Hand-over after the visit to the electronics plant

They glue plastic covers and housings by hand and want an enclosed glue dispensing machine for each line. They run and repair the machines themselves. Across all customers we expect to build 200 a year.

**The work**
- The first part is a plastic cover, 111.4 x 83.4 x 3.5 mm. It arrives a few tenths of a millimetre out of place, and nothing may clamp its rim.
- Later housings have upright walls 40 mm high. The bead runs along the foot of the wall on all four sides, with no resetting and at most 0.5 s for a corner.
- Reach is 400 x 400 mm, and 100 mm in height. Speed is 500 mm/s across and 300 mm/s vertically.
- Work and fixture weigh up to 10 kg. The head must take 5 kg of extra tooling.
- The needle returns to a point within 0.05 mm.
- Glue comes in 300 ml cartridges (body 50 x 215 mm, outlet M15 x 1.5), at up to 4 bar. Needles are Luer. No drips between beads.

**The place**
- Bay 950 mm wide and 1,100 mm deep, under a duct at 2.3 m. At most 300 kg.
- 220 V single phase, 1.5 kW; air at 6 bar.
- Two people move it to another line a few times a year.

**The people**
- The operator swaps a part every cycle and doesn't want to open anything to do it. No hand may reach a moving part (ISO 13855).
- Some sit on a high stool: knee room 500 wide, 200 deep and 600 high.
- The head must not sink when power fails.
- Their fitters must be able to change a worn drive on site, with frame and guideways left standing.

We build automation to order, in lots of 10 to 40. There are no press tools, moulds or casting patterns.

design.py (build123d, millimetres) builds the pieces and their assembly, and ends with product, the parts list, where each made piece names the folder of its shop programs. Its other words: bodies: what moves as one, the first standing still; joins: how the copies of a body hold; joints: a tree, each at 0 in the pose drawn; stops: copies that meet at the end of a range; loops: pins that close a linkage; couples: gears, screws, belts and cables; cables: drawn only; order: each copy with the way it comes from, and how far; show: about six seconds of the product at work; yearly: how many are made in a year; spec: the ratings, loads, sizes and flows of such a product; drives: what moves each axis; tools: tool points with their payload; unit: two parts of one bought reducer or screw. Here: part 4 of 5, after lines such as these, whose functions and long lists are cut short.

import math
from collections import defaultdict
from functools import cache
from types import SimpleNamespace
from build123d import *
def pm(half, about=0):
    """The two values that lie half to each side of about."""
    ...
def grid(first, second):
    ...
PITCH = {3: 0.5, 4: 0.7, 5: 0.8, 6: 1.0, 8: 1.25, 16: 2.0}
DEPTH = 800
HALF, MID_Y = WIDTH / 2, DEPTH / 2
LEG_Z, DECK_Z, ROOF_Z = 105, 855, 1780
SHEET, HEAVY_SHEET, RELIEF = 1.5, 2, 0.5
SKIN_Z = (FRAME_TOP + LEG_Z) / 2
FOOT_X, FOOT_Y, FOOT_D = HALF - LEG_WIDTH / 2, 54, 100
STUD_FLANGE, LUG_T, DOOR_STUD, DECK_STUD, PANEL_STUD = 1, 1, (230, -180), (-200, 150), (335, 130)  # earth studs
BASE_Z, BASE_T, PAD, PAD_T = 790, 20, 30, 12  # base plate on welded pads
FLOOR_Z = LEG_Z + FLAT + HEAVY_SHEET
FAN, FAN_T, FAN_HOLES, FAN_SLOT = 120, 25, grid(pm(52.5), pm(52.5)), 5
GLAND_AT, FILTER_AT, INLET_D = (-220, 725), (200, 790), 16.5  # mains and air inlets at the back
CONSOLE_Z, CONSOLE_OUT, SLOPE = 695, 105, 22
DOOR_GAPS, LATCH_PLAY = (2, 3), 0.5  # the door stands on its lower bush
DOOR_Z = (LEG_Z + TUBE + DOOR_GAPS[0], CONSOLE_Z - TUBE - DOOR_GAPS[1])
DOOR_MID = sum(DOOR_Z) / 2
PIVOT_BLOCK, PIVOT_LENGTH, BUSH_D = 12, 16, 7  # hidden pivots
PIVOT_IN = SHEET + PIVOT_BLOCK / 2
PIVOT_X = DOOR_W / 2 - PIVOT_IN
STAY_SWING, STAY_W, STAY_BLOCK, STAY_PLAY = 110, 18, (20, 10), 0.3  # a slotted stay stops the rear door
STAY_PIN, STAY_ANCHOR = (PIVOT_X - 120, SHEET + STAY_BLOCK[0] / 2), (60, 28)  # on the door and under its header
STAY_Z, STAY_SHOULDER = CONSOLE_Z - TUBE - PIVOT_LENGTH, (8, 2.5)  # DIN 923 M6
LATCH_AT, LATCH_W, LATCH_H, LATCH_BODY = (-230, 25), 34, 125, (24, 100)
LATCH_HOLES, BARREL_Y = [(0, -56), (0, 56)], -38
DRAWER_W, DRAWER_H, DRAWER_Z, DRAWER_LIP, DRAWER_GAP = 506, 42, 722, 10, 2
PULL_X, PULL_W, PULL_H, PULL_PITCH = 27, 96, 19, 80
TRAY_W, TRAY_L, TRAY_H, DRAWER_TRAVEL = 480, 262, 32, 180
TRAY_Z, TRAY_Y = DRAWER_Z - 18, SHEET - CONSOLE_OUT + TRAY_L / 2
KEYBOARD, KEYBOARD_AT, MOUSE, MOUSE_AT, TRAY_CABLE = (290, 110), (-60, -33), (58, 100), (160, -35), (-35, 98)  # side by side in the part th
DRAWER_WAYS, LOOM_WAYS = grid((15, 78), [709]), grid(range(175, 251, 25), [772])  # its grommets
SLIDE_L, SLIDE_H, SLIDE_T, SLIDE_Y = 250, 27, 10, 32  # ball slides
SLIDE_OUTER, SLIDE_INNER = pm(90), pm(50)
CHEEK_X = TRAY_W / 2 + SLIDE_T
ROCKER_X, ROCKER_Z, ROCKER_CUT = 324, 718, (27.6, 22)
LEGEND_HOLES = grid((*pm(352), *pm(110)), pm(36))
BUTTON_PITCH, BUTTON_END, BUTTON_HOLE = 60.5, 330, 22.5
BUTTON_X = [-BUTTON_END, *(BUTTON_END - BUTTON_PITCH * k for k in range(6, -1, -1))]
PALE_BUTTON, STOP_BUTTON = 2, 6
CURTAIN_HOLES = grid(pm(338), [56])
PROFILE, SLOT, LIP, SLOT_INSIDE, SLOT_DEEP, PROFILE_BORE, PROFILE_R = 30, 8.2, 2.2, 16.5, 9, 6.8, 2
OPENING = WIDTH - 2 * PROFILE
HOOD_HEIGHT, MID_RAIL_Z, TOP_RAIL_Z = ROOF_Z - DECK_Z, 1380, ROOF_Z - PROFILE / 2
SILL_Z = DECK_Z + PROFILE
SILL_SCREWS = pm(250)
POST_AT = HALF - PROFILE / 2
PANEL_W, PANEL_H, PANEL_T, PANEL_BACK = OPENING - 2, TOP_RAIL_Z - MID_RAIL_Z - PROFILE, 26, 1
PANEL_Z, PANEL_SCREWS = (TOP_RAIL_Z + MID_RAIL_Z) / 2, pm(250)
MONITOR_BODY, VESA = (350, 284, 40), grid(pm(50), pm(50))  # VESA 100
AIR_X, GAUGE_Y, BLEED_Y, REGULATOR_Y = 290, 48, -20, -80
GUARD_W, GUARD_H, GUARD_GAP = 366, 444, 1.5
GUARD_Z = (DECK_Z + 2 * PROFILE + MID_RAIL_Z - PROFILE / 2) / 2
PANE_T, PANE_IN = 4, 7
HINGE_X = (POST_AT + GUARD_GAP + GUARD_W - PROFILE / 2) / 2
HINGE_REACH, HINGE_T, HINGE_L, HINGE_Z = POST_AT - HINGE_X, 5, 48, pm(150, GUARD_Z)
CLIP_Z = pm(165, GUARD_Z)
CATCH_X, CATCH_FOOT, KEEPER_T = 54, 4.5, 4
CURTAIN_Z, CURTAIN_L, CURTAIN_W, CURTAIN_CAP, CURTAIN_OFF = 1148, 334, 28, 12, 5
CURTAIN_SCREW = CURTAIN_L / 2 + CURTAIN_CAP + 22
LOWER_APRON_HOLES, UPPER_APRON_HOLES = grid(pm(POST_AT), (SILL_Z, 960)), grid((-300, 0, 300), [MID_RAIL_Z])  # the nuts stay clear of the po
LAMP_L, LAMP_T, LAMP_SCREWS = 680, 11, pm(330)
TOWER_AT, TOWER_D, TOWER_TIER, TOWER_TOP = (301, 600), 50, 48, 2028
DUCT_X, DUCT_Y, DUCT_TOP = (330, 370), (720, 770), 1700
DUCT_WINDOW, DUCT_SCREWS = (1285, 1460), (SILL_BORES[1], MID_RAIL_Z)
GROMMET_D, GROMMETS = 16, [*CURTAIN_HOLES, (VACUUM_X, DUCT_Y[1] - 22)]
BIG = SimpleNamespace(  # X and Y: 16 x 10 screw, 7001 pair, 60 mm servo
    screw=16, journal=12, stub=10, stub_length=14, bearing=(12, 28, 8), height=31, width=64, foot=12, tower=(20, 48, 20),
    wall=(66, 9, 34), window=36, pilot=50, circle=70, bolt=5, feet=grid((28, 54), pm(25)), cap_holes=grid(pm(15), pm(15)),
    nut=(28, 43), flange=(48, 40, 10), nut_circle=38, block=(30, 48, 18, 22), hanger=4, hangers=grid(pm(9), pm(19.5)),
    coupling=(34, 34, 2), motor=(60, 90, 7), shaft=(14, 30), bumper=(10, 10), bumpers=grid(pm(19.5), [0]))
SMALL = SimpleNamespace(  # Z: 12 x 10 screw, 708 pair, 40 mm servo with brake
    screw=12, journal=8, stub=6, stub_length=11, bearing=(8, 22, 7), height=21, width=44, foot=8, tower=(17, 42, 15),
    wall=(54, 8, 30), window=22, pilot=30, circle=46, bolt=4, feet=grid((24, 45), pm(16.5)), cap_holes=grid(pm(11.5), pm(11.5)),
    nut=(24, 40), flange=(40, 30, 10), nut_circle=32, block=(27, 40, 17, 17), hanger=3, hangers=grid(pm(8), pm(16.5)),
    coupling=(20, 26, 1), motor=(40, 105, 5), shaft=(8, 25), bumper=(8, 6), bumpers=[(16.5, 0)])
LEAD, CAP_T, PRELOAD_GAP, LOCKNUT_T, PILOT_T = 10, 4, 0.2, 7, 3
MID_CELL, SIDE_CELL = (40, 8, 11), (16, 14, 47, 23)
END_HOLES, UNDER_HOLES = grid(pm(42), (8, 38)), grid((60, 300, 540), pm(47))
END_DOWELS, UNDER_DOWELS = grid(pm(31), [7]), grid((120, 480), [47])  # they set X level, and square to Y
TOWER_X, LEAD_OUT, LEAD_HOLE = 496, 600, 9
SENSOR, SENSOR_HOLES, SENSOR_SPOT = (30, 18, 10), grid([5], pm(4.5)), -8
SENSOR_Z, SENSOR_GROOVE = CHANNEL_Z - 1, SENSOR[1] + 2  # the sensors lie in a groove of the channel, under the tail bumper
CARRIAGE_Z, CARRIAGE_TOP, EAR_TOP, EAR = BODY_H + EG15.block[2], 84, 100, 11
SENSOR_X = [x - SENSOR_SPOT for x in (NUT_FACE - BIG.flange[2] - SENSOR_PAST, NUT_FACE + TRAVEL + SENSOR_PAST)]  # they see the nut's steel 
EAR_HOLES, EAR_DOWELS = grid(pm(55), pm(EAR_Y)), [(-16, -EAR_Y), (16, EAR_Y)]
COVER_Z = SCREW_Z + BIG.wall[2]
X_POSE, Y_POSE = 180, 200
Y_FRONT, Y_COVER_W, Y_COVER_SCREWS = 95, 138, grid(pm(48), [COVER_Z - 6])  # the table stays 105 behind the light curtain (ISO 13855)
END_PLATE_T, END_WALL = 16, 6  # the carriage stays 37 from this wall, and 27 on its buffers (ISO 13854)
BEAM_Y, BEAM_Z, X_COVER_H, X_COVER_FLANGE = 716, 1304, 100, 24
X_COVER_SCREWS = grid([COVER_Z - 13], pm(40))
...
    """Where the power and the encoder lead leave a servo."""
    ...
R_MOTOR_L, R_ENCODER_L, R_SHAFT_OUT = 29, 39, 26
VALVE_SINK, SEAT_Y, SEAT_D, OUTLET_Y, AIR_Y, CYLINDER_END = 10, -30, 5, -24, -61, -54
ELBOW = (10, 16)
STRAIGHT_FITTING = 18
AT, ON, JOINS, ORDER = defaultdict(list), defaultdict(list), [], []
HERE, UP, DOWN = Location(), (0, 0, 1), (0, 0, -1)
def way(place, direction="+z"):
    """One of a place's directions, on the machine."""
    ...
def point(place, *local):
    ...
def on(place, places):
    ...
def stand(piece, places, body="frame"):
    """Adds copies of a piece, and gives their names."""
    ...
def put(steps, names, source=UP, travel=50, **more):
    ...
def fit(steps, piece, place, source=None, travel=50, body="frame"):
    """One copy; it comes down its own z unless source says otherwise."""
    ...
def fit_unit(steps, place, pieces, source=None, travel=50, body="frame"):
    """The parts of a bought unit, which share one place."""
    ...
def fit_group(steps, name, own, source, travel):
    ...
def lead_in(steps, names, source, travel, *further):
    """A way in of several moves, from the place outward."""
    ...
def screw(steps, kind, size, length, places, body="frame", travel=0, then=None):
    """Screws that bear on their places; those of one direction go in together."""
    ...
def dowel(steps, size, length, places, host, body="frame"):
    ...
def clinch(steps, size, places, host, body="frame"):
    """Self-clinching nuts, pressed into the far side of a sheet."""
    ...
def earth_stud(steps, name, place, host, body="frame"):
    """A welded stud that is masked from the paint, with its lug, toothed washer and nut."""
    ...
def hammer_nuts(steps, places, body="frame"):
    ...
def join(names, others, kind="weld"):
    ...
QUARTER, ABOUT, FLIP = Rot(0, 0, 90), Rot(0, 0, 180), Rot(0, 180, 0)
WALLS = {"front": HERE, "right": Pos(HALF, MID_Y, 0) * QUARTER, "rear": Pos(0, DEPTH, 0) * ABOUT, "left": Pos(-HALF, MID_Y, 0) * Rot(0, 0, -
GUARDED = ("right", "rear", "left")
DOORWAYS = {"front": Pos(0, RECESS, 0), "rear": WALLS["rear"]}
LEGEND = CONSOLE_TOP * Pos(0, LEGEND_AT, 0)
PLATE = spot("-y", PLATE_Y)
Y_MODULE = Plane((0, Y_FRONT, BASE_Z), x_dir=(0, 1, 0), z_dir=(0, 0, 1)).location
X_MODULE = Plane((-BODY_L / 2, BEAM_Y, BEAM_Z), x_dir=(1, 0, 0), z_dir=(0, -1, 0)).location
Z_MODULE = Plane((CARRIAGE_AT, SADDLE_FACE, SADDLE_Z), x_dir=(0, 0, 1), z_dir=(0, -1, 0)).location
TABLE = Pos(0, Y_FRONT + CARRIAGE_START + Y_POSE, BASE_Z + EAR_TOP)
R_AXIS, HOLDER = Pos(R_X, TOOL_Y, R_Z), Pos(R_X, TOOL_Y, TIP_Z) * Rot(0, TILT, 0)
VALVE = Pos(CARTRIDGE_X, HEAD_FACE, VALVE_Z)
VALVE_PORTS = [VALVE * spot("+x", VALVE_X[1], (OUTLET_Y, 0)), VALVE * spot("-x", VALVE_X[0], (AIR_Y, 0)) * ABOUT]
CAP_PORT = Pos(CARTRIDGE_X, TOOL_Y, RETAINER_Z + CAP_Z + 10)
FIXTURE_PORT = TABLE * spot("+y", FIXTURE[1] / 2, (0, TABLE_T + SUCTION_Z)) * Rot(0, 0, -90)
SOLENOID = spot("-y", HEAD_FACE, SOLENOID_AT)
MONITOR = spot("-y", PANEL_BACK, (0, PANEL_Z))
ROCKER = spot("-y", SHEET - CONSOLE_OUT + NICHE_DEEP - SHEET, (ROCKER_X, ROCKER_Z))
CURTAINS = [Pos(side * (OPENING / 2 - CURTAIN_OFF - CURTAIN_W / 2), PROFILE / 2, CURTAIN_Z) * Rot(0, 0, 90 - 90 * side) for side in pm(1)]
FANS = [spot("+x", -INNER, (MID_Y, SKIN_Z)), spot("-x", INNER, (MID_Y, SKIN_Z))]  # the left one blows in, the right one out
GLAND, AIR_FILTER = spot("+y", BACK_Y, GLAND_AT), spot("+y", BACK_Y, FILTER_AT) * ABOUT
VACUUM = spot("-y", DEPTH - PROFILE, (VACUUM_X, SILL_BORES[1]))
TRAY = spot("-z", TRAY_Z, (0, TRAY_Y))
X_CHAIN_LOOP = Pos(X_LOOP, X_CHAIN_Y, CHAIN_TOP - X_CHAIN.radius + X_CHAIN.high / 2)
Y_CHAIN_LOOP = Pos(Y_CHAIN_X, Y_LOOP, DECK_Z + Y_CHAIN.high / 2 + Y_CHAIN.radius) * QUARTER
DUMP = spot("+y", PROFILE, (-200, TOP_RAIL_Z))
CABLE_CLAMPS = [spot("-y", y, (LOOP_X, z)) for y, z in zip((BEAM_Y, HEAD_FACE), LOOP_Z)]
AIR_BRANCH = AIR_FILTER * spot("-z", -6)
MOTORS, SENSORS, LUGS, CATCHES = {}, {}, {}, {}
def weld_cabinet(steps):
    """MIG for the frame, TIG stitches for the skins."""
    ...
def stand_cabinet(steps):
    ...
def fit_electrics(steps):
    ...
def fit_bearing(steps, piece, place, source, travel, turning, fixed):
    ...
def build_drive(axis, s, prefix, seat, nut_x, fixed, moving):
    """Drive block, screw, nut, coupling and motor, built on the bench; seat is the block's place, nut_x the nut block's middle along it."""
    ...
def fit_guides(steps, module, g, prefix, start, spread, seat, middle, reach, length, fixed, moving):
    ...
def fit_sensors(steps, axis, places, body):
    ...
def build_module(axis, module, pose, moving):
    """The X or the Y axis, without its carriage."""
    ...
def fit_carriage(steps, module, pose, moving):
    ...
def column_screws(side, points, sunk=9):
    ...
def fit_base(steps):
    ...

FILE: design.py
def fit_bridge(steps):
    bridge, parts = build_module("x", X_MODULE, X_POSE, "carriage")
    fit_carriage(bridge, X_MODULE, X_POSE, "carriage")
    fit_group(steps, "x axis", bridge, (0, -1, 0), 140)
    for side, host in zip(pm(1), ("Left column-1", "Right column-1")):
        dowel(steps, 6, 40, column_screws(side, [(-z, BEAM_Z - BASE_Z + y) for y, z in END_DOWELS], 35), host)  # they stand out, to be drawn
        screw(steps, "Cap", 6, 25, column_screws(side, [(-z, BEAM_Z - BASE_Z + y) for y, z in END_HOLES]))
    fit(steps, "X cover", Pos(0, BEAM_Y - COVER_Z, BEAM_Z), (0, -1, 0))
    side_holes, cover = [(BEAM_Y - y, BEAM_Z + z) for y, z in X_COVER_SCREWS], COLUMN_OUT + HEAVY_SHEET
    screw(steps, "Button", 4, 8, spots("+x", cover, side_holes) + spots("-x", -cover, side_holes))
    return parts


def fit_chain(steps, pieces, c, loop, moving):
    """The two ends of a cable chain; loop is the middle of its bend."""
    for piece, end, body in zip(pieces, (loop * Pos(c.lower, 0, -c.radius), loop * Pos(c.upper, 0, c.radius)), ("frame", moving)):
        fit(steps, piece, end, travel=20, body=body)
        screw(steps, "Flush", 3, 6 if c is Y_CHAIN else 8, on(end, spots("+z", c.wall - c.high / 2, [(-s, 0) for s in c.screws])), body, 20)

def fit_table(steps):
    fit_carriage(steps, Y_MODULE, Y_POSE, "table")
    fit(steps, "Y cover", Y_MODULE)
    screw(steps, "Button", 4, 8, on(Y_MODULE, spots("-x", -END_PLATE_T - HEAVY_SHEET, Y_COVER_SCREWS)))
    screw(steps, "Button", 3, 6, on(Y_MODULE, spots("+z", COVER_Z + HEAVY_SHEET, WALL_SCREWS)))
    table = fit(steps, "Table", TABLE, body="table")
    screw(steps, "Cap", 5, 16, on(TABLE, spots("+z", TABLE_T - EAR_SINK, [(-y, x) for x, y in EAR_HOLES])), "table")
    dowel(steps, 6, 20, on(TABLE, spots("+z", 0, TABLE_DOWELS)), table, "table")
    fit_chain(steps, ["Y chain end"] * 2, Y_CHAIN, Y_CHAIN_LOOP, "table")
    top, nest = TABLE * Pos(0, 0, TABLE_T), []
    fixture = fit(nest, "Fixture", top, body="table")
    fit(nest, "Elbow fitting", FIXTURE_PORT, travel=20, body="table")
    fit_group(steps, "fixture", nest, UP, 30)
    screw(steps, "Cap", 5, 16, on(top, spots("+z", FIXTURE[2] - 6, FIXTURE_SCREWS)), "table")
    fit(steps, "Waste cup", top * Pos(*CUP_AT), body="table")
    fit(steps, "Calibration target", top * Pos(*TARGET_AT), body="table")
    screw(steps, "Cap", 3, 16, on(top, spots("+z", 8, moved(TARGET_HOLES, TARGET_AT))), "table")
    join(fit(steps, "Workpiece", top * Pos(0, 0, FIXTURE[2] - NEST[2]), body="table"), fixture, "rests")


def fit_cable_clamp(steps, place, body):
    fit(steps, "Cable clamp", place, body=body)
    screw(steps, "Cap", 4, 20, on(place, spots("+z", CABLE_CLAMP[2], CABLE_CLAMP_HOLES)), body)


def fit_z_axis(steps):
    saddle, middle, bracket = [], Z_START + Z_POSE, Pos(CARRIAGE_AT, SADDLE_FACE + SADDLE_T, CHAIN_TOP)
    fit(saddle, "Saddle", Z_MODULE, body="carriage")
    fit_guides(saddle, Z_MODULE, MGN12, "Z guide ", Z_RAIL_X, Z_RAIL_Y, Z_SEAT, middle, Z_BLOCK_X, 12, "carriage", "slide")
    fit_sensors(saddle, "z", on(Z_MODULE, spots("+z", Z_SEAT, Z_SENSORS)), "carriage")
    fit(saddle, "Z foot", Z_MODULE, body="carriage")
    screw(saddle, "Cap", 4, 16, on(Z_MODULE, spots("-z", 4.5 - SADDLE_T, grid([Z_FOOT_T / 2], Z_FOOT_SCREWS))), "carriage")
    fit(saddle, "Z bumper", Z_MODULE * spot("+x", Z_FOOT_T, (0, sum(Z_WEB) / 2)), travel=300, body="carriage")
    angle = fit(saddle, "Chain bracket", bracket, (0, 1, 0), body="carriage")
    clinch(saddle, 3, on(bracket, spots("-z", -HEAVY_SHEET, X_CHAIN_END)), angle, "carriage")
    clinch(saddle, 4, on(bracket, spots("+y", EAR_TOP + HEAVY_SHEET, BRACKET_NUTS)), angle, "carriage")
    screw(saddle, "Button", 4, 8, on(bracket, spots("+y", HEAVY_SHEET, BRACKET_HOLES)), "carriage")
    fit_cable_clamp(saddle, CABLE_CLAMPS[0], "carriage")
    seat = Z_MODULE * Pos(Z_TOWER_X, 0, 0)
    drive, parts = build_drive("z", SMALL, "Z ", seat, middle + Z_NUT_X - Z_TOWER_X, "carriage", "slide")
    dowel(drive, 4, 16, on(seat, spots("-z", SMALL.foot, Z_DOWELS)), "Z drive block-1", "carriage")
    fit_group(saddle, "z drive", drive, way(Z_MODULE), 80)
    screw(saddle, "Cap", 4, 16, on(seat, spots("+z", SMALL.foot, SMALL.feet)), "carriage")
    fit_group(steps, "saddle", saddle, way(Z_MODULE), 140)
    screw(steps, "Cap", 5, 16, on(Z_MODULE, spots("+z", Z_SEAT - EAR_SINK - 1, [(SADDLE_MID + y, -x) for x, y in EAR_HOLES])), "carriage")
    carriage = Z_MODULE * Pos(middle, 0, 0)
    fit(steps, "Z carriage", carriage, travel=70, body="slide")
    screw(steps, "Cap", 3, 16, on(carriage, spots("+z", Z_WEB[1] - Z_BLOCK_SINK, Z_BLOCK_HOLES)), "slide")
    screw(steps, "Cap", 3, 12, on(carriage, spots("+z", Z_WEB[1] - Z_HANGER_SINK, moved(SMALL.hangers, (Z_NUT_X, 0)))), "slide")
    flag = carriage * Pos(0, Z_CARRIAGE_W / 2, 0)
    fit(steps, "Z flag", flag, way(flag, "+y"), body="slide")
    screw(steps, "Button", 3, 6, on(flag, spots("+y", SHEET, FLAG_HOLES)), "slide")
    fit(steps, "Z cover", Z_MODULE * Pos(0, 0, Z_COVER_Z), body="carriage")
    screw(steps, "Button", 3, 6, on(Z_MODULE, spots("+z", Z_COVER_Z + SHEET, Z_COVER_SCREWS)), "carriage")
    fit_chain(steps, ("X chain fixed run", "X chain moving end"), X_CHAIN, X_CHAIN_LOOP, "carriage")
    return parts


def build_r_axis():
    steps, lift = [], lambda z: R_AXIS * Pos(0, 0, z - PRELOAD_GAP)
    fit(steps, "R housing", R_AXIS, body="slide")
    fit_sensors(steps, "r", [R_AXIS * spot("-y", R_BACK, R_SENSOR_AT)], "slide")
    rings = [fit_bearing(steps, "Screw bearing", lift(k * BIG.bearing[2]), DOWN, 30, "spindle", "slide")[0] for k in (1, 0)]
    cap = R_AXIS * spot("-z", -PRELOAD_GAP)
    fit(steps, "Bearing cap", cap, body="slide")
    screw(steps, "Button", 3, 10, on(cap, spots("+z", CAP_T, BIG.cap_holes)), "slide")
    spindle = fit(steps, "Spindle", lift(0), DOWN, 80, "spindle")
    join(rings, spindle, "press")  # a light push fit that the locknut clamps
    for piece, z in (("Bearing spacer", 2 * BIG.bearing[2]), ("Locknut", locknut_at(BIG)), ("Home collar", R_SENSOR_Z + PRELOAD_GAP)):
        fit(steps, piece, lift(z) * Rot(0, 0, -90), UP, 100, "spindle")
    screw(steps, "Cap", 4, 6, [R_AXIS * spot("+x", BIG.stub / 2 + 6, (0, R_SENSOR_Z))], "spindle")  # the sensor sees it once in the range, at 90 degrees
    coupling = fit(steps, "R coupling", R_AXIS * Pos(0, 0, R_POCKET[1] - 29), UP, 70, "spindle")
    motor = MOTORS["r"] = R_AXIS * Pos(0, 0, R_H)
    case, _, shaft = put(steps, stand("R motor", [motor], "slide") + stand("R encoder", [motor], "slide") + stand("R motor shaft", [motor], "spindle"))
    screw(steps, "Cap", 3, 35, on(motor, spots("+z", R_MOTOR_L, NEMA17_HOLES)), "slide")
    join(coupling, [spindle, shaft], "clamp")
    fit(steps, "R cover", R_AXIS, (0, -1, 0), 60, "slide")
    screw(steps, "Button", 3, 6, on(R_AXIS, spots("+x", R_W / 2 + SHEET, R_COVER_SCREWS) + spots("-x", -R_W / 2 - SHEET, R_COVER_SCREWS)), "slide")
    return steps, spindle, [case, shaft]


def build_holder(spindle):
    steps, arm = [], Pos(R_X, TOOL_Y, SPINDLE_END)
    fit(steps, "Holder plate", HOLDER, body="spindle")
    for piece, ring in (("Barrel ring", BARREL_RING), ("Nose ring", NOSE_RING)):
        own = []
        name = fit(own, piece, HOLDER * Pos(0, 0, ring.at), body="spindle")
        if ring.dowels:
            dowel(own, 3, 10, on(HOLDER, spots("+y", HOLDER_Y[1] - 10, grid(ring.dowels, [ring.at + ring.t / 2]))), name, "spindle")
        fit_group(steps, piece.lower(), own, (0, -1, 0), 50)
        screw(steps, "Button", 3, 10, on(HOLDER, spots("+y", HOLDER_Y[1], grid(ring.feet, [ring.at + ring.t / 2]))), "spindle")
    fit(steps, "Thumb screw", HOLDER * spot("+x", BARREL_RING.outer / 2, (0, BARREL_RING.at + BARREL_RING.t / 2)), body="spindle")  # run home while no barrel is held
    adapter = fit(steps, "Luer adapter", HOLDER, way(HOLDER, "-z"), body="spindle")
    fit(steps, "Set screw", HOLDER * spot("+x", LUER_SHANK + 6, (0, NOSE_RING.at + NOSE_RING.t / 2)), body="spindle")
    fit(steps, "Straight fitting", HOLDER * Pos(0, 0, LUER_TOP), travel=20, body="spindle")
    join(fit(steps, "Needle", HOLDER, way(HOLDER, "-z"), body="spindle"), adapter, "press")  # on the Luer cone
    fit(steps, "Needle nut", HOLDER, way(HOLDER, "-z"), body="spindle")
    own = []
    name = fit(own, "Spindle arm", arm, body="spindle")
    join(name, spindle, "clamp")
    dowel(own, 3, 10, on(HOLDER, spots("-y", HOLDER_Y[1] + 6, HOLDER_DOWELS)), name, "spindle")
    fit_group(steps, "spindle arm", own, (0, 1, 0), 50)
    screw(steps, "Button", 4, 12, on(HOLDER, spots("-y", HOLDER_Y[0], HOLDER_TOP)), "spindle")
    return steps, on(arm, spots("-y", 4.5 - ARM_HALF, ARM_SCREWS))


def fit_head(steps):
    head, front = [], (0, -1, 0)
    behind = lambda points: spots("+y", HEAD_FACE + HEAD_T - HEAD_SINK, points)
    fit(head, "Head plate", Pos(CARRIAGE_AT, HEAD_FACE, HEAD_Z), body="slide")
    r_axis, spindle, motor = build_r_axis()
    fit_group(head, "r axis", r_axis, front, 90)
    clamp = Pos(CARTRIDGE_X, TOOL_Y, CLAMP_Z)
    collar = fit(head, "Cartridge clamp", clamp, front, 90, "slide")
    screw(head, "Cap", 4, 12, behind(HEAD_BACK_M4), "slide")
    fit(head, "Camera block", Pos(CAMERA_X, TOOL_Y, CAMERA_BLOCK_Z), front, 90, "slide")
    fit(head, "Camera", Pos(CAMERA_X, TOOL_Y, CAMERA_Z), front, 90, "slide")
    screw(head, "Cap", 3, 30, spots("+y", HEAD_FACE + HEAD_T - CAMERA_SINK, HEAD_CAMERA), "slide")
    fit(head, "Lens", Pos(CAMERA_X, TOOL_Y, CAMERA_Z - 5), DOWN, 120, "slide")
    light, ring = [], Pos(CAMERA_X, TOOL_Y, RING_Z)
    fit_unit(light, ring, ("Ring light", "Ring diffuser"), body="slide")
    fit(light, "Ring light plate", ring * Pos(0, 0, RING_H), body="slide")
    screw(light, "Cap", 3, 12, on(ring, spots("+z", RING_H + RING_PLATE_T, RING_HOLES)), "slide")
    fit_group(head, "ring light", light, DOWN, 60)
    screw(head, "Cap", 3, 12, behind(HEAD_RING), "slide")
    valve = []
    put(valve, stand("Dispense valve", [VALVE], "slide") + stand("Valve cap", [VALVE], "slide") + stand("Valve needle", [VALVE * spot("+y", 0, (NEEDLE_X, 0))], "needle"))
    for piece, port in zip(("Glue elbow", "Speed controller"), VALVE_PORTS):
        fit(valve, piece, port, travel=20, body="slide")
    fit_group(head, "valve", valve, front, 100)
    screw(head, "Cap", 4, 65, on(VALVE, spots("-y", VALVE_SINK - VALVE_L, VALVE_SCREWS)), "slide")
    fit(head, "Solenoid valve", SOLENOID, travel=90, body="slide")
    screw(head, "Cap", 3, 25, on(SOLENOID, spots("+z", 16, SOLENOID_HOLES)), "slide")
    fit_cable_clamp(head, CABLE_CLAMPS[1], "slide")
    fit_group(steps, "head", head, front, 60)
    screw(steps, "Cap", 4, 12, spots("-y", HEAD_FACE + HEAD_SINK, HEAD_EARS), "slide")
    retainer = Pos(CARTRIDGE_X, TOOL_Y, RETAINER_Z)
    join(fit(steps, "Retainer", retainer, UP, 260, "slide"), collar, "clamp")
    screw(steps, "Cap", 5, 25, [clamp * spot("-y", 14 - RETAINER_D / 2, (CLAMP_SCREW, 0))], "slide")
    fit(steps, "Nose seal", Pos(CARTRIDGE_X, TOOL_Y, VALVE_Z + VALVE_H / 2 - 11), UP, 260, "slide")
    fit(steps, "Cartridge", retainer, UP, 260, "slide")
    fit(steps, "Cap seal", retainer * Pos(0, 0, CAP_Z - CAP_SEAL[2]), body="slide")
    fit(steps, "Retainer cap", retainer * Pos(0, 0, CAP_Z), body="slide")
    fit(steps, "Elbow fitting", CAP_PORT, body="slide")
    holder, pinch = build_holder(spindle)
    fit_group(steps, "needle holder", holder, DOWN, ARM_H + 5)
    fit(steps, "Set screw", spot("+y", TOOL_Y + SPINDLE_FLAT[1] + 6, (R_X, SPINDLE_END + ARM_SET_Z)), travel=10, body="spindle")
    screw(steps, "Cap", 4, 20, pinch, "spindle")
    return motor


def fit_rail(steps, piece, place, length, source, travel, bores=(0,), body="frame"):
    """A rail with its end screws started; their heads slide along the slots of the uprights."""
    own, holes = [], grid([0], bores)
    name = fit(own, piece, place, body=body)
    screw(own, "Button", 8, 20, on(place, spots("+x", length / 2 + LIP, holes) + spots("-x", -length / 2 - LIP, holes)), body)
    fit_group(steps, name.lower(), own, source, travel)


def build_monitor_panel():
    steps = []
    panel = fit(steps, "Monitor panel", MONITOR)
    join(fit(steps, "Monitor bracket", MONITOR, (0, 1, 0)), panel)  # spot welded
    earth_stud(steps, "hood", MONITOR * spot("-z", -SHEET, PANEL_STUD), panel)
    fit_unit(steps, MONITOR, ("Monitor", "Screen"), travel=60)
    screw(steps, "Button", 4, 10, on(MONITOR, spots("-z", -MONITOR_BODY[2] - SHEET, VESA)))
    for x, piece in zip(pm(AIR_X), ("Glue regulator", "Regulator")):
        gauge, bleed, regulator = (MONITOR * Pos(x, y) for y in (GAUGE_Y, BLEED_Y, REGULATOR_Y))
        case, dial, pointer = fit_unit(steps, gauge, ("Gauge", "Gauge dial", "Gauge pointer"))
        join(dial, case, "glue")
        join(pointer, case, "press")  # it sits on the arbor of the gauge's movement
        fit(steps, "Gauge nut", gauge * spot("-z", -SHEET))
        fit(steps, "Bleed valve", bleed)
        fit(steps, "Bleed valve nut", bleed * spot("-z", -SHEET))
        fit_unit(steps, regulator, (piece, piece + " knob"), (0, 1, 0), 60)
        fit(steps, "Regulator nut", regulator)
    return steps


def fit_hood(steps):
    hood = []
    for x, y in grid(pm(POST_AT), pm(POST_AT, MID_Y)):
        fit(hood, "Hood post", Pos(x, y, DECK_Z))
    for name, wall in WALLS.items():
        rail = lambda z: wall * Pos(0, PROFILE / 2, z)
        low, high = (on(wall, spots(up, z, grid(PANEL_SCREWS, [PROFILE / 2]))) for up, z in (("+z", PANEL_Z - PANEL_H / 2), ("-z", PANEL_Z + PANEL_H / 2)))
        if name != "front":
            fit_rail(hood, "Hood sill", rail(SILL_Z), OPENING, DOWN, 80, pm(PROFILE / 2))
        fit_rail(hood, "Hood rail", rail(MID_RAIL_Z), OPENING, UP, 440)
        fit_rail(hood, "Hood rail", rail(TOP_RAIL_Z), OPENING, UP, 50)
        hammer_nuts(hood, low + high)
        if name == "front":
            fit_group(hood, "monitor panel", build_monitor_panel(), (0, -1, 0), 80)
        else:
            fit(hood, "Upper panel", wall * MONITOR)
        screw(hood, "Button", 5, 10, [p * Pos(0, 0, SHEET) for p in low + high], then=[40 * v for v in way(wall, "+y")])
        if name != "front":
            catches = [wall * spot("+y", PROFILE, (x, MID_RAIL_Z)) * ABOUT for x in pm(CATCH_X)]
            hammer_nuts(hood, catches)
            CATCHES[name] = dict(zip(put(hood, stand("Guard catch", catches), way(wall, "+y"), 20), catches))
            screw(hood, "Button", 5, 12, [p * Pos(0, 0, CATCH_FOOT) for p in catches])
    for bar in CURTAINS:
        holes = on(bar, spots("-x", CURTAIN_W / 2 + CURTAIN_OFF, grid([0], pm(CURTAIN_SCREW))))
        hammer_nuts(hood, [p * QUARTER for p in holes])
        socket = bar * spot("-z", -CURTAIN_L / 2 - CURTAIN_CAP)
        put(hood, stand("Curtain bar", [bar]) + stand("Curtain window", [bar]) + stand("Curtain end", [bar, bar * Rot(180, 0, 0)]) + stand("Curtain socket", [socket]), (0, -1, 0))
        screw(hood, "Button", 5, 10, [p * Pos(0, 0, 2.5) for p in holes])
        fit(hood, "Curtain plug", socket * Pos(0, 0, 4), travel=20)
    lamp = spot("-z", MID_RAIL_Z - PROFILE / 2, (0, PROFILE / 2))
    hammer_nuts(hood, on(lamp, spots("+z", 0, grid(LAMP_SCREWS, [0]))))
    join(*fit_unit(hood, lamp, ("Work light", "Work light strip"), (0, -1, 0)), "glue")
    screw(hood, "Button", 5, 12, on(lamp, spots("+z", 4.5, grid(LAMP_SCREWS, [0]))))
    for piece, holes, turn in (("Lower apron", LOWER_APRON_HOLES, QUARTER), ("Upper apron", UPPER_APRON_HOLES, HERE)):
        places = spots("-y", 0, holes)
        hammer_nuts(hood, [p * turn for p in places])
        fit(hood, piece, HERE, (0, -1, 0))
        screw(hood, "Button", 5, 10, [p * Pos(0, 0, SHEET) for p in places])
    duct = spots("-x", DUCT_X[1], grid([sum(DUCT_Y) / 2], DUCT_SCREWS))
    hammer_nuts(hood, duct + [VACUUM, DUMP])
    fit(hood, "Cable duct", Pos(DUCT_X[1], sum(DUCT_Y) / 2, DECK_Z), UP, 950)
    screw(hood, "Button", 5, 10, [p * Pos(0, 0, 1.5) for p in duct])
    for piece, place in (("Vacuum generator", VACUUM), ("Dump valve", DUMP)):
        fit(hood, piece, place)
        screw(hood, "Button", 5, 10, [place * Pos(0, 0, 2.5)])
    fit_group(steps, "hood", hood, UP, 780)
    for name in GUARDED:
        screw(steps, "Cap", 6, 60, on(WALLS[name], spots("+z", SILL_Z + PROFILE - SLOT_DEEP, grid(SILL_SCREWS, [PROFILE / 2]))), travel=80)
    roof, tower = [], Pos(*TOWER_AT, ROOF_Z + SHEET)
    fit(roof, "Roof", Pos(0, MID_Y, ROOF_Z))
    put(roof, stand("Tower base", [tower]) + [stand(f"Tower {colour} tier", [tower * Pos(0, 0, TOWER_FOOT + k * TOWER_TIER)])[0] for k, colour in enumerate(("green", "yellow", "red"))])
    fit(roof, "Thin nut", tower * spot("-z", -SHEET))
    fit_group(steps, "roof", roof, UP, 50)
    screw(steps, "Button", 8, 10, spots("+z", ROOF_Z + SHEET, grid(pm(POST_AT), pm(POST_AT, MID_Y))))


def fit_guard(steps, name, hand):
    """One door of the hood, hinged on the post at hand; gives its joint and its stops."""
    wall, body, own = WALLS[name], f"{name} guard {'ab'[hand > 0]}", []
    door = wall * Pos(hand * (GUARD_GAP + GUARD_W / 2), PROFILE / 2, GUARD_Z)
    inward, reach = -1 if name == "rear" else 1, (GUARD_W - PROFILE) / 2
    stiles = [fit(own, "Guard stile", door * Pos(-hand * reach, 0, 0), body=body)]
    for z in pm((GUARD_H - PROFILE) / 2):
        fit_rail(own, "Guard rail", door * Pos(0, 0, z), GUARD_W - 2 * PROFILE, (0, 0, z / abs(z)), 50, body=body)
    pane_y = inward * (PANE_T - SLOT / 2)
    fit(own, "Rear pane" if name == "rear" else "Side pane", door * spot("+y" if inward > 0 else "-y", pane_y), way(wall, "+x" if hand > 0 else "-x"), 360, body)
    stiles.append(fit(own, "Guard stile", door * Pos(hand * reach, 0, 0), UP, 470, body))
    for side, stile in zip(pm(hand), stiles):
        for z in CLIP_Z:
            clip = door * Plane((side * (reach - PROFILE / 2), pane_y, z - GUARD_Z), x_dir=(0, 0, side * inward), z_dir=(-side, 0, 0)).location
            join(fit(own, "Pane clip", clip, travel=12, body=body), stile, "clamp")  # it wedges between the pane and the slot's lip
    knob = door * spot("-y", -PROFILE / 2, (-hand * reach, 0))
    hinges = [wall * p * Rot(0, 0, 90 - 90 * hand) for p in spots("-y", 0, grid([hand * HINGE_X], HINGE_Z))]
    hammer_nuts(own, [p * QUARTER for p in (knob, *(h * Pos(-HINGE_REACH, 0, 0) for h in hinges))], body)
    fit(own, "Guard knob", knob, body=body)
    plate = wall * spot("+y", PROFILE, (hand * CATCH_X, GUARD_Z + (GUARD_H - PROFILE) / 2))
    hammer_nuts(own, [plate], body)
    keeper = fit(own, "Guard keeper", plate, travel=20, body=body)
    leaves = [put(own, stand("Hinge post leaf", [h]) + stand("Hinge door leaf", [h], body), way(h), 20) for h in hinges]
    screw(own, "Flush", 5, 12, [plate * Pos(0, 0, KEEPER_T), *(h * Pos(-HINGE_REACH, 0, HINGE_T) for h in hinges)], body)
    hammer_nuts(steps, [h * Pos(HINGE_REACH, 0, 0) * QUARTER for h in hinges])
    fit_group(steps, body, own, way(wall, "-y"), 60)
    screw(steps, "Flush", 5, 12, [h * Pos(HINGE_REACH, 0, HINGE_T) for h in hinges])
    joint = {"name": body, "type": "hinge", "on": "frame", "moves": body, "at": point(hinges[0], 0, 0, HINGE_T), "axis": (0, 0, hand), "range": [0, 180], "holds_by": leaves[0]}
    return joint, [{"joint": body, "at": 180, "between": leaves[0]}, {"joint": body, "at": 0, "between": [keeper, list(CATCHES[name])[hand > 0]]}]


def fit_console(steps):
    switch = fit_unit(steps, ROCKER, ("Power switch", "Power rocker"))[0]
    join(switch, "Switch niche-1", "snap")
    join(lead_in(steps, stand("Switch boot", [ROCKER]), (0, 1, 0), 20, [0, 0, 45], [-200, 0, 0], [0, 0, -120]), switch, "press")
    panel, top = [], LEGEND * Pos(0, 0, HEAVY_SHEET)
    fit(panel, "Legend plate", LEGEND)
    for k, x in enumerate(BUTTON_X):
        pieces = {STOP_BUTTON: ("Stop button", "Stop mushroom"), PALE_BUTTON: ("Reset button", "Pale cap")}.get(k, ("Push button", "Green cap"))
        fit_unit(panel, top * Pos(x, 0), pieces, travel=60)
        fit(panel, "Button nut", LEGEND * spot("-z", 0, (x, 0)), travel=60)
    fit_group(steps, "button panel", panel, way(LEGEND), 60)
    screw(steps, "Button", 3, 6, on(top, spots("+z", 0, LEGEND_HOLES)))
    for side in pm(1):
        place = Plane((side * CHEEK_X, SLIDE_Y, DRAWER_Z), x_dir=(0, -1, 0), z_dir=(-side, 0, 0)).location
        steps.append({"put": stand("Slide channel", [place]) + stand("Slide runner", [place], "drawer"), "path": [[-30 * side, 0, 0], [0, -280, 0]]})
        screw(steps, "Button", 4, 6, on(place, spots("+z", 1.5, grid(SLIDE_OUTER, [0]))), travel=25)
    drawer, face = [], spot("-y", -CONSOLE_OUT, (0, DRAWER_Z))
    tray = fit(drawer, "Drawer tray", TRAY, body="drawer")
    fit(drawer, "Drawer front", face, body="drawer")
    fit(drawer, "Drawer pull", face * Pos(PULL_X, 0), body="drawer")
    screw(drawer, "Button", 4, 12, on(face, spots("-z", -2 * SHEET, grid(pm(PULL_PITCH / 2, PULL_X), [0]))), "drawer", 30)
    fit_group(steps, "drawer", drawer, (0, -1, 0), 290)
    wall, out = TRAY_W / 2 - SHEET, (0, -133, 0)
    for y in SLIDE_INNER:
        hole = [(SLIDE_Y + y, DRAWER_Z)]
        screw(steps, "Button", 4, 6, spots("-x", wall, hole) + spots("+x", -wall, hole), "drawer", 20, [0, -y, 0])
    for piece, at in (("Keyboard", KEYBOARD_AT), ("Mouse", MOUSE_AT)):  # laid in with the drawer pulled out
        aside = dict.fromkeys(ON["drawer"], out)
        steps.append({"put": stand(piece, [Pos(*at, TRAY_Z + SHEET)], "drawer"), "path": [out, [0, 0, 60]], "aside": aside})
        join(steps[-1]["put"], tray, "rests")
    join(fit(steps, "Grommet", spot("-z", TRAY_Z, (TRAY_CABLE[0], TRAY_Y + TRAY_CABLE[1])), travel=10, body="drawer"), tray, "snap")


def fit_cabinet_door(steps, name, rails, swing):
    doorway, body, lock, own = DOORWAYS[name], name + " door", name + " latch", []
    face = doorway * spot("-y", 0, (0, DOOR_MID))
    ends = [doorway * spot(up, z, (PIVOT_X, PIVOT_IN)) for up, z in zip(("+z", "-z"), DOOR_Z)]
    door = fit(own, "Cabinet door", face, body=body)
    earth_stud(own, body, face * spot("-z", -SHEET, DOOR_STUD) * ABOUT, door, body)
    for end, rail, gap in zip(ends, rails, DOOR_GAPS):
        join(fit(own, "Pivot block", end, way(doorway, "+y"), body=body), door)
        join(fit(steps, "Pivot bush", end * Pos(0, 0, -gap), travel=15), rail, "press")
    if name == "rear":
        join(fit(own, "Stay block", doorway * Pos(*STAY_PIN, STAY_Z), way(doorway, "+y"), body=body), door)
    latch = face * Pos(*LATCH_AT)
    barrel = latch * Pos(0, BARREL_Y)
    pair = put(own, stand("Door latch", [latch], body) + stand("Latch barrel", [barrel], lock), way(face))
    screw(own, "Button", 3, 5, on(latch, spots("-z", -SHEET, LATCH_HOLES)), body)
    fit_group(steps, body, own, way(face), 220)
    inside = way(face, "-z")
    for end in ends:
        lead_in(steps, stand("Pivot screw", [end * Pos(0, 0, PIVOT_LENGTH)], body), way(end), 30, [70 * v for v in inside])
    fit(steps, "Latch cam", barrel * Pos(0, 0, CAM_Z), inside, 50, lock)
    screw(steps, "Button", 5, 10, [barrel * spot("-z", CAM_Z - HEAVY_SHEET)], lock, 50)
    return [{"name": body, "type": "hinge", "on": "frame", "moves": body, "at": point(ends[0], 0, 0, 0), "axis": UP, "range": [0, swing], "after": {lock: 90}},
            {"name": lock, "type": "hinge", "on": body, "moves": lock, "at": point(barrel, 0, 0, 0), "axis": way(face), "holds_by": pair}]


def fit_stay(steps):
    """The rear door's stay; gives its joint, its slot and the door's stop."""
    doorway, inside = DOORWAYS["rear"], [0, -90, 0]
    place = doorway * Plane((*STAY_PIN, STAY_Z - STAY_SHOULDER[1]), x_dir=stay_line(0), z_dir=UP).location
    stay = lead_in(steps, stand("Door stay", [place], "stay"), DOWN, 20, inside)
    pins = on(doorway, spots("-z", STAY_Z, (STAY_PIN, STAY_ANCHOR)))
    _, anchor = (lead_in(steps, stand("Shoulder screw", [pin], body), DOWN, 20, inside) for pin, body in zip(pins, ("rear door", "frame")))
    return ({"name": "stay", "type": "hinge", "on": "rear door", "moves": "stay", "at": point(place, 0, 0, 1), "axis": UP},
            {"between": ["stay", "frame"], "type": "slot", "at": point(place, stay_line(0).length, 0, 1), "axis": UP, "along": way(place, "+x")},
            {"joint": "rear door", "at": STAY_SWING, "between": stay + anchor})


DOOR_RAILS = weld_cabinet(ORDER)
stand_cabinet(ORDER)
fit_electrics(ORDER)
fit_console(ORDER)
DOOR_JOINTS = fit_cabinet_door(ORDER, "front", DOOR_RAILS["front"], 91) + fit_cabinet_door(ORDER, "rear", DOOR_RAILS["rear"], STAY_SWING)
STAY_JOINT, STAY_SLOT, STAY_STOP = fit_stay(ORDER)
Y_DRIVE = fit_base(ORDER)
fit_table(ORDER)
X_DRIVE = fit_bridge(ORDER)
Z_DRIVE = fit_z_axis(ORDER)
R_DRIVE = fit_head(ORDER)
fit_hood(ORDER)
GUARDS = [fit_guard(ORDER, wall, hand) for wall in GUARDED for hand in pm(1)]


# ================================================================ cables and tubes
BLACK, GREY, ORANGE, YELLOW, GREEN, BLUE, WHITE = "black rubber", "grey plastic", "#e07818 plastic", "yellow plastic", "#6fb52f plastic", "#1f4f9f plastic", "#f2f2ee plastic"
CABLES = []
RISERS = iter(grid((335, 341.3, 347.6, 354), range(725, 756, 6)))  # lanes in the duct
CHAIN_LANES = iter(enumerate(grid(pm(3.6), [X_CHAIN_Y + 5.7 * (k - 2.5) for k in range(6)])))
LOOM_Y = iter([385 - 5 * (k % 32) for k in range(128)])  # lanes in front of the electrical plate
LOOP_TOP, FAN_OUT, UNDER_ROOF, PAST_PLATE = 1650, LOOP_Z[1] - 38, 1725, PLATE_HALF + 20


def cable(d, finish, *route):
    """Corners (x, y, z), or (x, y, z, radius); a body's name says what the next corners lie on."""
    body, corners, through = "frame", [], []
    for item in route:
        if isinstance(item, str):
            body = item
        elif not corners or (Vector(item[:3]) - corners[-1][1]).length > 0.5:
            corners.append((body, Vector(item[:3]), item[3] if len(item) > 3 else 4 * d))
    for k, (body, at, radius) in enumerate(corners):
        legs = [b[1] - a[1] for a, b in zip(corners[max(k - 1, 0):k + 1], corners[max(k - 1, 0) + 1:k + 2])]
        ways = [leg.normalized() for leg in legs]
        back = min(radius * math.tan(math.radians(ways[0].get_angle(ways[-1]) / 2)), *(0.49 * leg.length for leg in legs))
        for place, heading in ((at - ways[0] * back, ways[0]), (at + ways[-1] * back, ways[-1]))[: 2 if back > 0.5 else 1]:
            through.append([body, [round(v, 2) for v in place], [round(v, 4) for v in heading]])
    CABLES.append({"d": d, "finish": finish, "through": through})

def servo_socket(axis, socket):
    x, z = SERVO_DRIVES["xyz".index(axis)]
    return point(PLATE, x, z + SERVO_SOCKETS[socket], SERVO_DEEP + PLUG)


def stepper_socket(socket):
    return point(PLATE, STEP_DRIVE[0], STEP_DRIVE[1] + STEP_SOCKETS[socket], STEP_DEEP + PLUG)


def terminal(name, row, k=0, copy=0):
    rail, places, w, h, deep = DIN_UNITS[name]
    return point(PLATE, places[copy] + 9 * k - 4.5 * (w // 9 - 1), DIN_RAILS[rail][1] + row * (h / 2 - 9), deep - 3)


def board_plug(at):
    return point(PLATE, BOARD_AT[0] + at[0], BOARD_AT[1] + at[1], STANDOFF + 1)


def out_to(start, x):
    """From a terminal forward into the loom, and across to x."""
    y = next(LOOM_Y)
    return [start, (start[0], y, start[2]), (x, y, start[2])]


def link(d, finish, start, end):
    y = next(LOOM_Y)
    cable(d, finish, start, (start[0], y, start[2]), (end[0], y, end[2]), end)


def from_computer(k, z):
    port = (PC_AT[0] + PC_PORTS[k], PC_AT[1], FLOOR_Z + PC[2] + PLUG)
    return [port, (*port[:2], z)]


def up_the_duct(start, top):
    """From a terminal, or from a list of corners, into a lane of the duct and up to top."""
    x, y = next(RISERS)
    lead = start if isinstance(start, list) else out_to(start, x)
    return [*lead, (x, lead[-1][1], lead[-1][2]), (x, y, lead[-1][2]), (x, y, top)]


def through_chain(feed, top=LOOP_TOP):
    """feed gives the way up to the height of the chain's lower run; the cable leaves on the carriage and rises through its clamp to top."""
    k, (inward, y) = next(CHAIN_LANES)
    radius, middle = X_CHAIN.radius - inward, CHAIN_TOP + X_CHAIN.high / 2 - X_CHAIN.radius
    lead, (x, held, z) = feed(middle - radius), point(CABLE_CLAMPS[0], LOOP_PITCH * (k - 5.5), 0, CABLE_CLAMP[2] / 2)
    return [*lead, (305, lead[-1][1], middle - radius), (X_LOOP + X_CHAIN.lower + 20, y, middle - radius), (X_LOOP - radius, y, middle - radius, radius),
            "carriage", (X_LOOP - radius, y, middle + radius, radius), (x, y, middle + radius), (x, held, z - 18), (x, held, top, 60)]


def to_head(feed, x, y, *rest):
    """Through the chain, then in a loop from the carriage's clamp to the head's; the loop's leads are tied into a flat band."""
    lead, held = through_chain(feed), HEAD_FACE - CABLE_CLAMP[2] / 2
    return [*lead, "slide", (lead[-1][0], held, LOOP_TOP, 60), (lead[-1][0], held, FAN_OUT + 12), (x, y, FAN_OUT), *rest]


def inline_plug(body, x, y, z):
    cable(9, BLACK, body, (x, y, z), (x, y, z - 36))


def riser(start):
    return lambda top: up_the_duct(start, top)


def round_the_plate(start, y, x):
    """From a terminal past the plate's left edge to a place under the bed."""
    lead = out_to(start, -PAST_PLATE - (next(LOOM_Y) % 40))
    return [*lead, (lead[-1][0], y, start[2]), (x, y, start[2])]


def sensor_tail(axis, k, *rest):
    return [point(SENSORS[axis][k], *p) for p in (*rest, (SENSOR[0] / 2, 0, 5))]


def rolling_links(c, loop, moving, d, lanes):
    for y in lanes:
        at = lambda x, z: point(loop, x, y, z * c.radius)
        cable(d, BLACK, at(c.lower - c.lying, -1), (*at(-c.radius, -1), c.radius), moving, (*at(-c.radius, 1), c.radius), at(c.upper - c.carried, 1))


def wire_machine():
    rolling_links(X_CHAIN, X_CHAIN_LOOP, "carriage", X_CHAIN.high, pm((X_CHAIN.wide - X_CHAIN.high) / 2))
    rolling_links(Y_CHAIN, Y_CHAIN_LOOP, "table", Y_CHAIN.high, [0])
    inputs, outputs = iter(map(board_plug, BOARD_INPUTS)), iter(map(board_plug, BOARD_OUTPUTS))
    mains_filter = [point(PLATE, MAINS_FILTER[0], MAINS_FILTER[1] + y, 34 + PLUG) for y in pm(22)]
    # each cable has its own pair of clamps on the mains or the control terminals, and its own clamp on the earth terminals
    mains, control = (iter([terminal(name, row, k) for row in (1, -1) for k in range(0, 12, 2)]) for name in ("Terminal strip", "Control terminals"))
    earth = iter([terminal("Earth terminals", 1, k) for k in range(8)])
    over = lambda port, z: (*port[:2], z)
    # earth
    leave = lambda name: [point(LUGS[name], 0, 20, 3), point(LUGS[name], 0, 36, 3), point(LUGS[name], 0, 50, 24)]

    def to_earth(x, y, z):
        bar = next(earth)
        return [(x, y, z), (bar[0], y, z), (bar[0], y, bar[2]), bar]

    inlet, lug = point(GLAND, 0, 0, -8), leave("mains")
    cable(3.5, GREEN, inlet, (inlet[0], 735, inlet[2]), (lug[0][0], 700, 690), (lug[0][0], 700, 170), *lug[::-1])
    cable(3.5, GREEN, *leave("frame"), *to_earth(-FOOT_X, 390, 180))
    cable(3.5, GREEN, "front door", *leave("front door"), (DOOR_STUD[0], 230, 150), "frame", *to_earth(DOOR_STUD[0], 300, 180))
    cable(3.5, GREEN, "rear door", *leave("rear door"), (-DOOR_STUD[0], 720, 150), "frame", (-PAST_PLATE, 650, 174), *to_earth(-PAST_PLATE, 440, 174))
    cable(3.5, GREEN, *leave("deck"), (DECK_STUD[0], 212, 800), *to_earth(DECK_STUD[0], 212, 230))
    stud = leave("hood")
    cable(3.5, GREEN, *up_the_duct(next(earth), UNDER_ROOF + 30), (PANEL_STUD[0], 120, UNDER_ROOF + 30), (PANEL_STUD[0], 120, stud[-1][2]), *stud[::-1])
    # mains and 24 V on the plate
    cable(8.5, BLACK, *out_to(terminal("Breaker", 1), -PAST_PLATE - 45), (-PAST_PLATE - 45, 680, terminal("Breaker", 1)[2]), (-PAST_PLATE - 45, 680, GLAND_AT[1]),
          (GLAND_AT[0], 680, GLAND_AT[1]), point(GLAND, 0, 0, 90), (GLAND_AT[0], DEPTH + 90, 400))  # it goes on to the wall socket
    link(6, BLACK, terminal("Breaker", -1), mains_filter[0])
    for d, end in ((6, mains_filter[1]), (6, terminal("Contactor", -1)), (5, terminal("Power supply", -1))):
        link(d, BLACK, next(mains), end)
    for end in (terminal("Power supply", 1), board_plug(BOARD_SUPPLY), terminal("Contactor", -1, 3), *(terminal(name, -1) for name in ("Safety relay", "Curtain relay", "Light controller"))):
        link(4, BLUE, next(control), end)
    link(3, GREY, next(outputs), terminal("Light controller", -1, 2))
    # the drives' supplies pass both contactors
    link(6, BLACK, terminal("Contactor", 1), terminal("Contactor", -1, 0, 1))
    link(4, BLUE, terminal("Contactor", 1, 3), terminal("Contactor", -1, 3, 1))
    link(4, BLUE, terminal("Contactor", 1, 3, 1), stepper_socket("supply"))
    for k, axis in enumerate("xyz"):
        link(6, BLACK, terminal("Contactor", 1, k, 1), servo_socket(axis, "mains"))
    # stop circuit; each contactor's cable has its coil and its mirror contact
    for k in range(2):
        link(4, BLUE, terminal("Safety relay", -1, k + 1), terminal("Contactor", -1, 4, k))
    link(3, GREY, next(inputs), terminal("Safety relay", 1, 3))
    link(4, GREY, terminal("Safety relay", 1, 4), terminal("Curtain relay", 1))
    safe = [terminal("Curtain relay", 1, 4), stepper_socket("safety"), *(servo_socket(axis, "safety") for axis in "zyx")]
    for start, end in zip(safe, safe[1:]):  # quick stop and both channels of safe torque off, from drive to drive
        link(5, YELLOW, start, end)
    link(3, BLUE, terminal("Safety relay", -1, 3), terminal("Brake relay", -1))
    link(3, GREY, servo_socket("z", "control"), terminal("Brake relay", -1, 1))
    link(3, GREY, terminal("Brake relay", 1), servo_socket("z", "motor"))  # to the brake's two cores in the motor cable
    # computer and fans
    for k, end in enumerate((*(servo_socket(axis, "control") for axis in "xyz"), stepper_socket("control"))):
        cable(5, GREY, *round_the_plate(end, PC_AT[1], PC_PORTS[k]), from_computer(k, 0)[0])
    for k, d, start in ((4, 7, board_plug(BOARD_CARD)), (5, 6, next(mains))):
        z = max(start[2], 400)
        lead = out_to(start, PAST_PLATE + 8 * (k - 4))
        cable(d, GREY, *lead, (lead[-1][0], PC_AT[1] - 60, z), (PC_PORTS[k], PC_AT[1], z), from_computer(k, 0)[0])
    for fan in FANS:
        start, end = next(control), (*point(fan, 0, 0, FAN_T / 2)[:2], SKIN_Z - FAN / 2)
        cable(3, BLACK, *out_to(start, end[0]), (end[0], end[1], start[2]), end)
    # console and light curtain
    under = lambda x, deep: point(LEGEND, x, 0, HEAVY_SHEET - BUTTON_BACK - deep)
    button = lambda x: [under(x, 24), under(x, 0)]
    looms = ((4, terminal("Safety relay", 1, 2), button(BUTTON_X[PALE_BUTTON])), (6, board_plug(BOARD_PANEL), button(BUTTON_END + 4)),
             (5, terminal("Safety relay", 1), button(BUTTON_X[STOP_BUTTON])), (5, next(mains), [(ROCKER_X, -32, 758), point(ROCKER, 0, 0, -60), point(ROCKER, 0, 0, -28)]))
    for k, ((x, z), (d, start, end)) in enumerate(zip(LOOM_WAYS, looms)):
        y = 209 + 6 * k
        cable(d, GREY, start, (start[0], y, start[2]), (x, y, 640), (x, y, z), (x, -8 - 6 * k, z), *end)
    chain = [x for k, x in enumerate(BUTTON_X) if k != STOP_BUTTON]
    for left, right in zip(chain, chain[1:]):  # the loom goes on from button to button
        cable(4, GREY, under(right - 4, 0), under(right - 4, 24), under(left + 4, 24), under(left + 4, 0))
    for bar, (x, y) in zip(CURTAINS, CURTAIN_HOLES):
        side, plug, start = math.copysign(1, x), point(bar, 0, 0, -CURTAIN_L / 2 - CURTAIN_CAP - 44), terminal("Curtain relay", 1, 1 + (x > 0))
        cable(5, BLACK, plug, (plug[0], plug[1], 912), (side * 366, 36, 896), (side * 360, y, 886), (x, y, 880), (x, y, 600), (x, 240, 600), (start[0], 240, start[2]), start)
    hole = (TRAY_CABLE[0], TRAY_Y + TRAY_CABLE[1])
    starts, lows = ((hole[0] - 2, KEYBOARD_AT[1] + KEYBOARD[1] / 2), (MOUSE_AT[0], MOUSE_AT[1] + MOUSE[1] / 2)), ((-10, 120, 610, 30), (-8, 124, 622, 40))
    for k, (start, low, (x, z)) in enumerate(zip(starts, lows, DRAWER_WAYS)):  # keyboard, mouse
        down = hole[0] + 4 * k - 2
        cable(3.5, BLACK, "drawer", (*start, 712), (start[0], start[1] + 40, 712), (down, hole[1], 722), (down, hole[1], 660), low,
              "frame", (x, 128, 660), (x, 132, 699.5), (x, 162, 699.5), (x, 174, z), (x, 230, z),
              (-PAST_PLATE, 230 + 5 * k, 660), (-PAST_PLATE, 640, 660 - 5 * k), (PC_PORTS[8 + k], PC_AT[1], 660), from_computer(8 + k, 0)[0])
    # Y axis
    for k, (d, finish, socket, y, under_plug) in enumerate(((6, ORANGE, "motor", BASE_WINDOWS[0][1] + 5, 48), (5, GREY, "encoder", BASE_WINDOWS[0][1] - 5, 12))):
        plug = point(MOTORS["y"], *motor_plugs(BIG)[k])
        cable(d, finish, *round_the_plate(servo_socket("y", socket), y, BASE_WINDOWS[0][0]), (BASE_WINDOWS[0][0], y, plug[2] - under_plug), (BASE_WINDOWS[0][0], plug[1], plug[2]), plug)
    for axis, module in (("y", Y_MODULE), ("x", X_MODULE)):
        for k, x in enumerate(SENSOR_X):
            hole, lane = x + SENSOR[0] / 2 + 10, 5 * k - 2.5
            inside = [point(module, *p) for p in ((LEAD_OUT, lane, MID_CELL[2]), (hole + 30, lane, MID_CELL[2]), (hole, 0, MID_CELL[2]), (hole, 0, SENSOR_Z + 5))]
            exit_at = point(module, LEAD_OUT, lane, -20)
            if axis == "y":
                lead = round_the_plate(next(inputs), exit_at[1], exit_at[0])
            else:
                lead = up_the_duct(next(inputs), exit_at[2])
                lead.append((exit_at[0], lead[-1][1], exit_at[2]))
            cable(2.5, BLACK, *lead, *inside, *sensor_tail(axis, k))
    # X axis
    for k, (d, socket) in enumerate(((6, "motor"), (5, "encoder"))):
        plug, z = point(MOTORS["x"], *motor_plugs(BIG)[k]), 1402 - 8 * k
        lead = up_the_duct(servo_socket("x", socket), z)
        cable(d, BLACK, *lead, (plug[0], lead[-1][1], z), (*plug[:2], z), plug)
    # Z axis
    for k, (d, socket) in enumerate(((5.5, "motor"), (5, "encoder"))):
        plug, z = point(MOTORS["z"], *motor_plugs(SMALL)[k]), LOOP_TOP - 35 + 6 * k
        x = plug[0] - 40 + 14 * k
        cable(d, BLACK, *through_chain(riser(servo_socket("z", socket)), z), (x, plug[1] + 40, z), (x, plug[1], plug[2]), plug)
    for k in range(2):
        tail = sensor_tail("z", k, (SENSOR[0] / 2 + 28, 20 - 4 * k, 5), (SENSOR[0] / 2 + 10, 0, 5))
        lead = through_chain(riser(next(inputs)), 1580)
        cable(2.5, BLACK, *lead, (tail[0][0], 630, 1580), (*tail[0][:2], 1560), *tail)
        inline_plug("carriage", *tail[0][:2], 1545 - 40 * k)
    # head
    for k, (d, socket) in enumerate(((5, "motor"), (4, "encoder"))):
        plug = point(MOTORS["r"], NEMA17 / 2 + 10, 10 * k - 5, R_MOTOR_L + R_ENCODER_L - 11)
        cable(d, BLACK, *to_head(riser(stepper_socket(socket)), plug[0] + 18, plug[1], (plug[0] + 18, *plug[1:]), plug))
    tail = sensor_tail("r", 0, (75 + SENSOR_SPOT, 0, 20, 28))
    cable(2.5, GREY, *to_head(riser(next(inputs)), 62, 512, (62, 512, 1325), (tail[0][0], 510, 1325, 28), *tail))
    inline_plug("slide", 62, 512, 1466)
    cable(5, BLACK, *to_head(riser(from_computer(6, 420)), CAMERA_X, TOOL_Y, (CAMERA_X, TOOL_Y, CAMERA_Z + CAMERA_L + 24)))
    ring = (CAMERA_X + 19, TOOL_Y - 19, RING_Z + 13)
    cable(3, BLACK, *to_head(riser(terminal("Light controller", 1)), CAMERA_X + 6, TOOL_Y - 10, (CAMERA_X + 6, TOOL_Y - 10, 1370), (CAMERA_X + 26, TOOL_Y - 20, 1320),
                             (CAMERA_X + 27, TOOL_Y - 28, 1260), (ring[0] + 9, ring[1] - 9, ring[2]), ring))
    inline_plug("slide", CAMERA_X + 6, TOOL_Y - 10, 1466)
    dump = [point(DUMP, x, 19, z) for x, z in DUMP_PORTS]
    lead = up_the_duct(next(outputs), UNDER_ROOF - 16)
    cable(3, BLACK, *lead, (dump[2][0], 300, lead[-1][2]), over(dump[2], lead[-1][2]), dump[2])
    coil, supply = (point(SOLENOID, x, 22, 8) for x in (24, -7))
    cable(3, BLACK, *to_head(riser(next(outputs)), *coil[:2], coil))
    # air: the left regulator presses the glue, the right one works the valve
    cap = point(CAP_PORT, 0, ELBOW[1], ELBOW[0])
    ends = ([cap[0], cap[1] + 16, cap], [*supply[:2], supply])
    for k, (side, end) in enumerate(zip(pm(1), ends)):
        port = lambda x, y=0, z=-36: point(MONITOR, side * AIR_X + x, REGULATOR_Y + y, z)
        outlet = point(AIR_BRANCH, BRANCH_PORTS[k], 0, 32)
        lead = up_the_duct([outlet, (outlet[0], 728 + 7 * k, outlet[2])], UNDER_ROOF + 7 * k)
        cable(6, BLUE, *lead, (lead[-1][0], 90 + 8 * k, lead[-1][2]), (*port(side * 62)[:2], lead[-1][2] - 40), port(side * 62), port(side * 34))
        gauge, bleed, inward = GAUGE_Y - REGULATOR_Y, BLEED_Y - REGULATOR_Y, -side * 54
        cable(4, BLUE, port(0, 30), port(0, 46), port(0, 46, -66), port(0, gauge, -66), port(0, gauge, -38))
        cable(4, BLUE, port(-side * 34), port(inward), port(inward, 0, -78), port(0, bleed, -78), port(0, bleed, -26))
        start = [port(-side * 4, bleed, -20), port(inward, bleed, -20)]
        if side < 0:
            cable(4, BLUE, *start, (start[1][0], dump[0][1], 1700), over(dump[0], 1700), dump[0])
            start = [dump[1]]
        drop = lambda z: [*start, over(start[-1], 1700 + 6 * k), (318 - 34 * k, 700, 1700 + 6 * k), (318 - 34 * k, 700, 1440), (322, 712, 1415), (322, 712, z)]
        cable(4, BLUE, *to_head(drop, *end))
    work, air, glue = point(SOLENOID, -30, 0, 8), *(point(p, 0, ELBOW[1], ELBOW[0]) for p in VALVE_PORTS[::-1])
    cable(4, WHITE, "slide", work, (work[0] - 12, HEAD_FACE - 3, work[2]), (-166, HEAD_FACE - 3, work[2]), (-166, air[1], 1380), (-168, air[1], 1290), (*air[:2], 1255), air)
    cable(6, WHITE, "slide", glue, (*glue[:2], 1270), (-54, 461, 1286, 40), (-9, 461, 1311, 80), (60, 461, 1333, 40), (88, 470, 1390, 40), (80, TOOL_Y - 14, 1450), (R_X, TOOL_Y, 1450),
          (R_X, TOOL_Y, R_Z + R_H), "spindle", (R_X, TOOL_Y, SPINDLE_END - 16), point(HOLDER, 0, 0, 94), point(HOLDER, 0, 0, LUER_TOP + STRAIGHT_FITTING))
    # vacuum for the fixture
    hole, generator, rise = (GROMMETS[-1][0] + 3, GROMMETS[-1][1]), point(VACUUM, 0, 10, 24), DECK_Z + Y_CHAIN.high / 2
    start = next(outputs)
    cable(3, BLACK, *out_to(start, hole[0]), (hole[0], hole[1], start[2]), (*hole[:2], DECK_Z + 20), generator)
    outlet = point(AIR_BRANCH, BRANCH_PORTS[2], 0, 32)
    cable(6, BLUE, outlet, (outlet[0], 720, outlet[2]), (hole[0] - 5, hole[1], outlet[2] + 24), (hole[0] - 5, hole[1], DECK_Z + 20), (generator[0] - 6, *generator[1:]))
    nest, loop = point(FIXTURE_PORT, 0, ELBOW[1], ELBOW[0]), Y_LOOP - Y_CHAIN.radius
    cable(4, WHITE, point(VACUUM, -11, 30, 20), point(VACUUM, -40, 30, 20), (220, 745, rise), (Y_CHAIN_X, 745, rise), (Y_CHAIN_X, loop, rise, Y_CHAIN.radius), "table",
          (Y_CHAIN_X, loop, rise + 2 * Y_CHAIN.radius, Y_CHAIN.radius), (Y_CHAIN_X, 508, rise + 2 * Y_CHAIN.radius), (42, 508, nest[2]), (42, *nest[1:]), nest)
    # hood; the switches of its six doors lie in series
    ports = [point(catch, x, -7, 9) for name in GUARDED for catch in CATCHES[name].values() for x in pm(15)[::-1]]
    cable(3.5, GREY, *up_the_duct(terminal("Safety relay", 1, 1), UNDER_ROOF + 36), over(ports[0], UNDER_ROOF + 36), ports[0])
    for k, (start, end) in enumerate(zip(ports[1::2], ports[2::2])):
        z = UNDER_ROOF + 42 if k % 2 else MID_RAIL_Z + 30
        cable(3.5, GREY, start, over(start, z), over(end, z), end)
    for k, (d, start) in enumerate(((5, next(mains)), (5, from_computer(7, 430)))):
        lead, socket = up_the_duct(start, UNDER_ROOF - 8 * k), point(MONITOR, 90 + 40 * k, 100, -MONITOR_BODY[2] - 6)
        cable(d, BLACK, *lead, (socket[0], 300, lead[-1][2]), (socket[0], 110, socket[2]), socket)
    lead = up_the_duct(next(outputs), UNDER_ROOF + 14)
    cable(5, BLACK, *lead, (*TOWER_AT, lead[-1][2]), (*TOWER_AT, ROOF_Z + SHEET))
    lead, lamp = up_the_duct(board_plug(BOARD_OUTPUTS[-1]), UNDER_ROOF + 22), MID_RAIL_Z - PROFILE / 2 - 4
    cable(4, BLACK, *lead, (lead[-1][0], 80, lead[-1][2]), (lead[-1][0], 80, lamp), (310, 60, lamp), (310, PROFILE / 2 + 13, lamp))


wire_machine()


# ================================================================ what each piece is
def made(material, finish, *names):
    return {name: {"folder": name.lower().replace(" ", "_"), "material": material, "finish": finish} for name in names}


def bought(name, finish=None, grams=None, material=None, **more):
    return {key: value for key, value in dict(bought=name, finish=finish, grams=grams, material=material, **more).items() if value is not None}


def threads(places, d, depth, pitch=None, male=False):
    return [{"male": male, "d": d, "pitch": pitch or PITCH[d], "from": point(p, 0, 0, 0), "to": point(p, 0, 0, -depth)} for p in places]


def thread(top, d, depth, pitch=None, male=False):
    """One thread on the z axis, from top down."""
    return threads(spots("+z", top), d, depth, pitch, male)
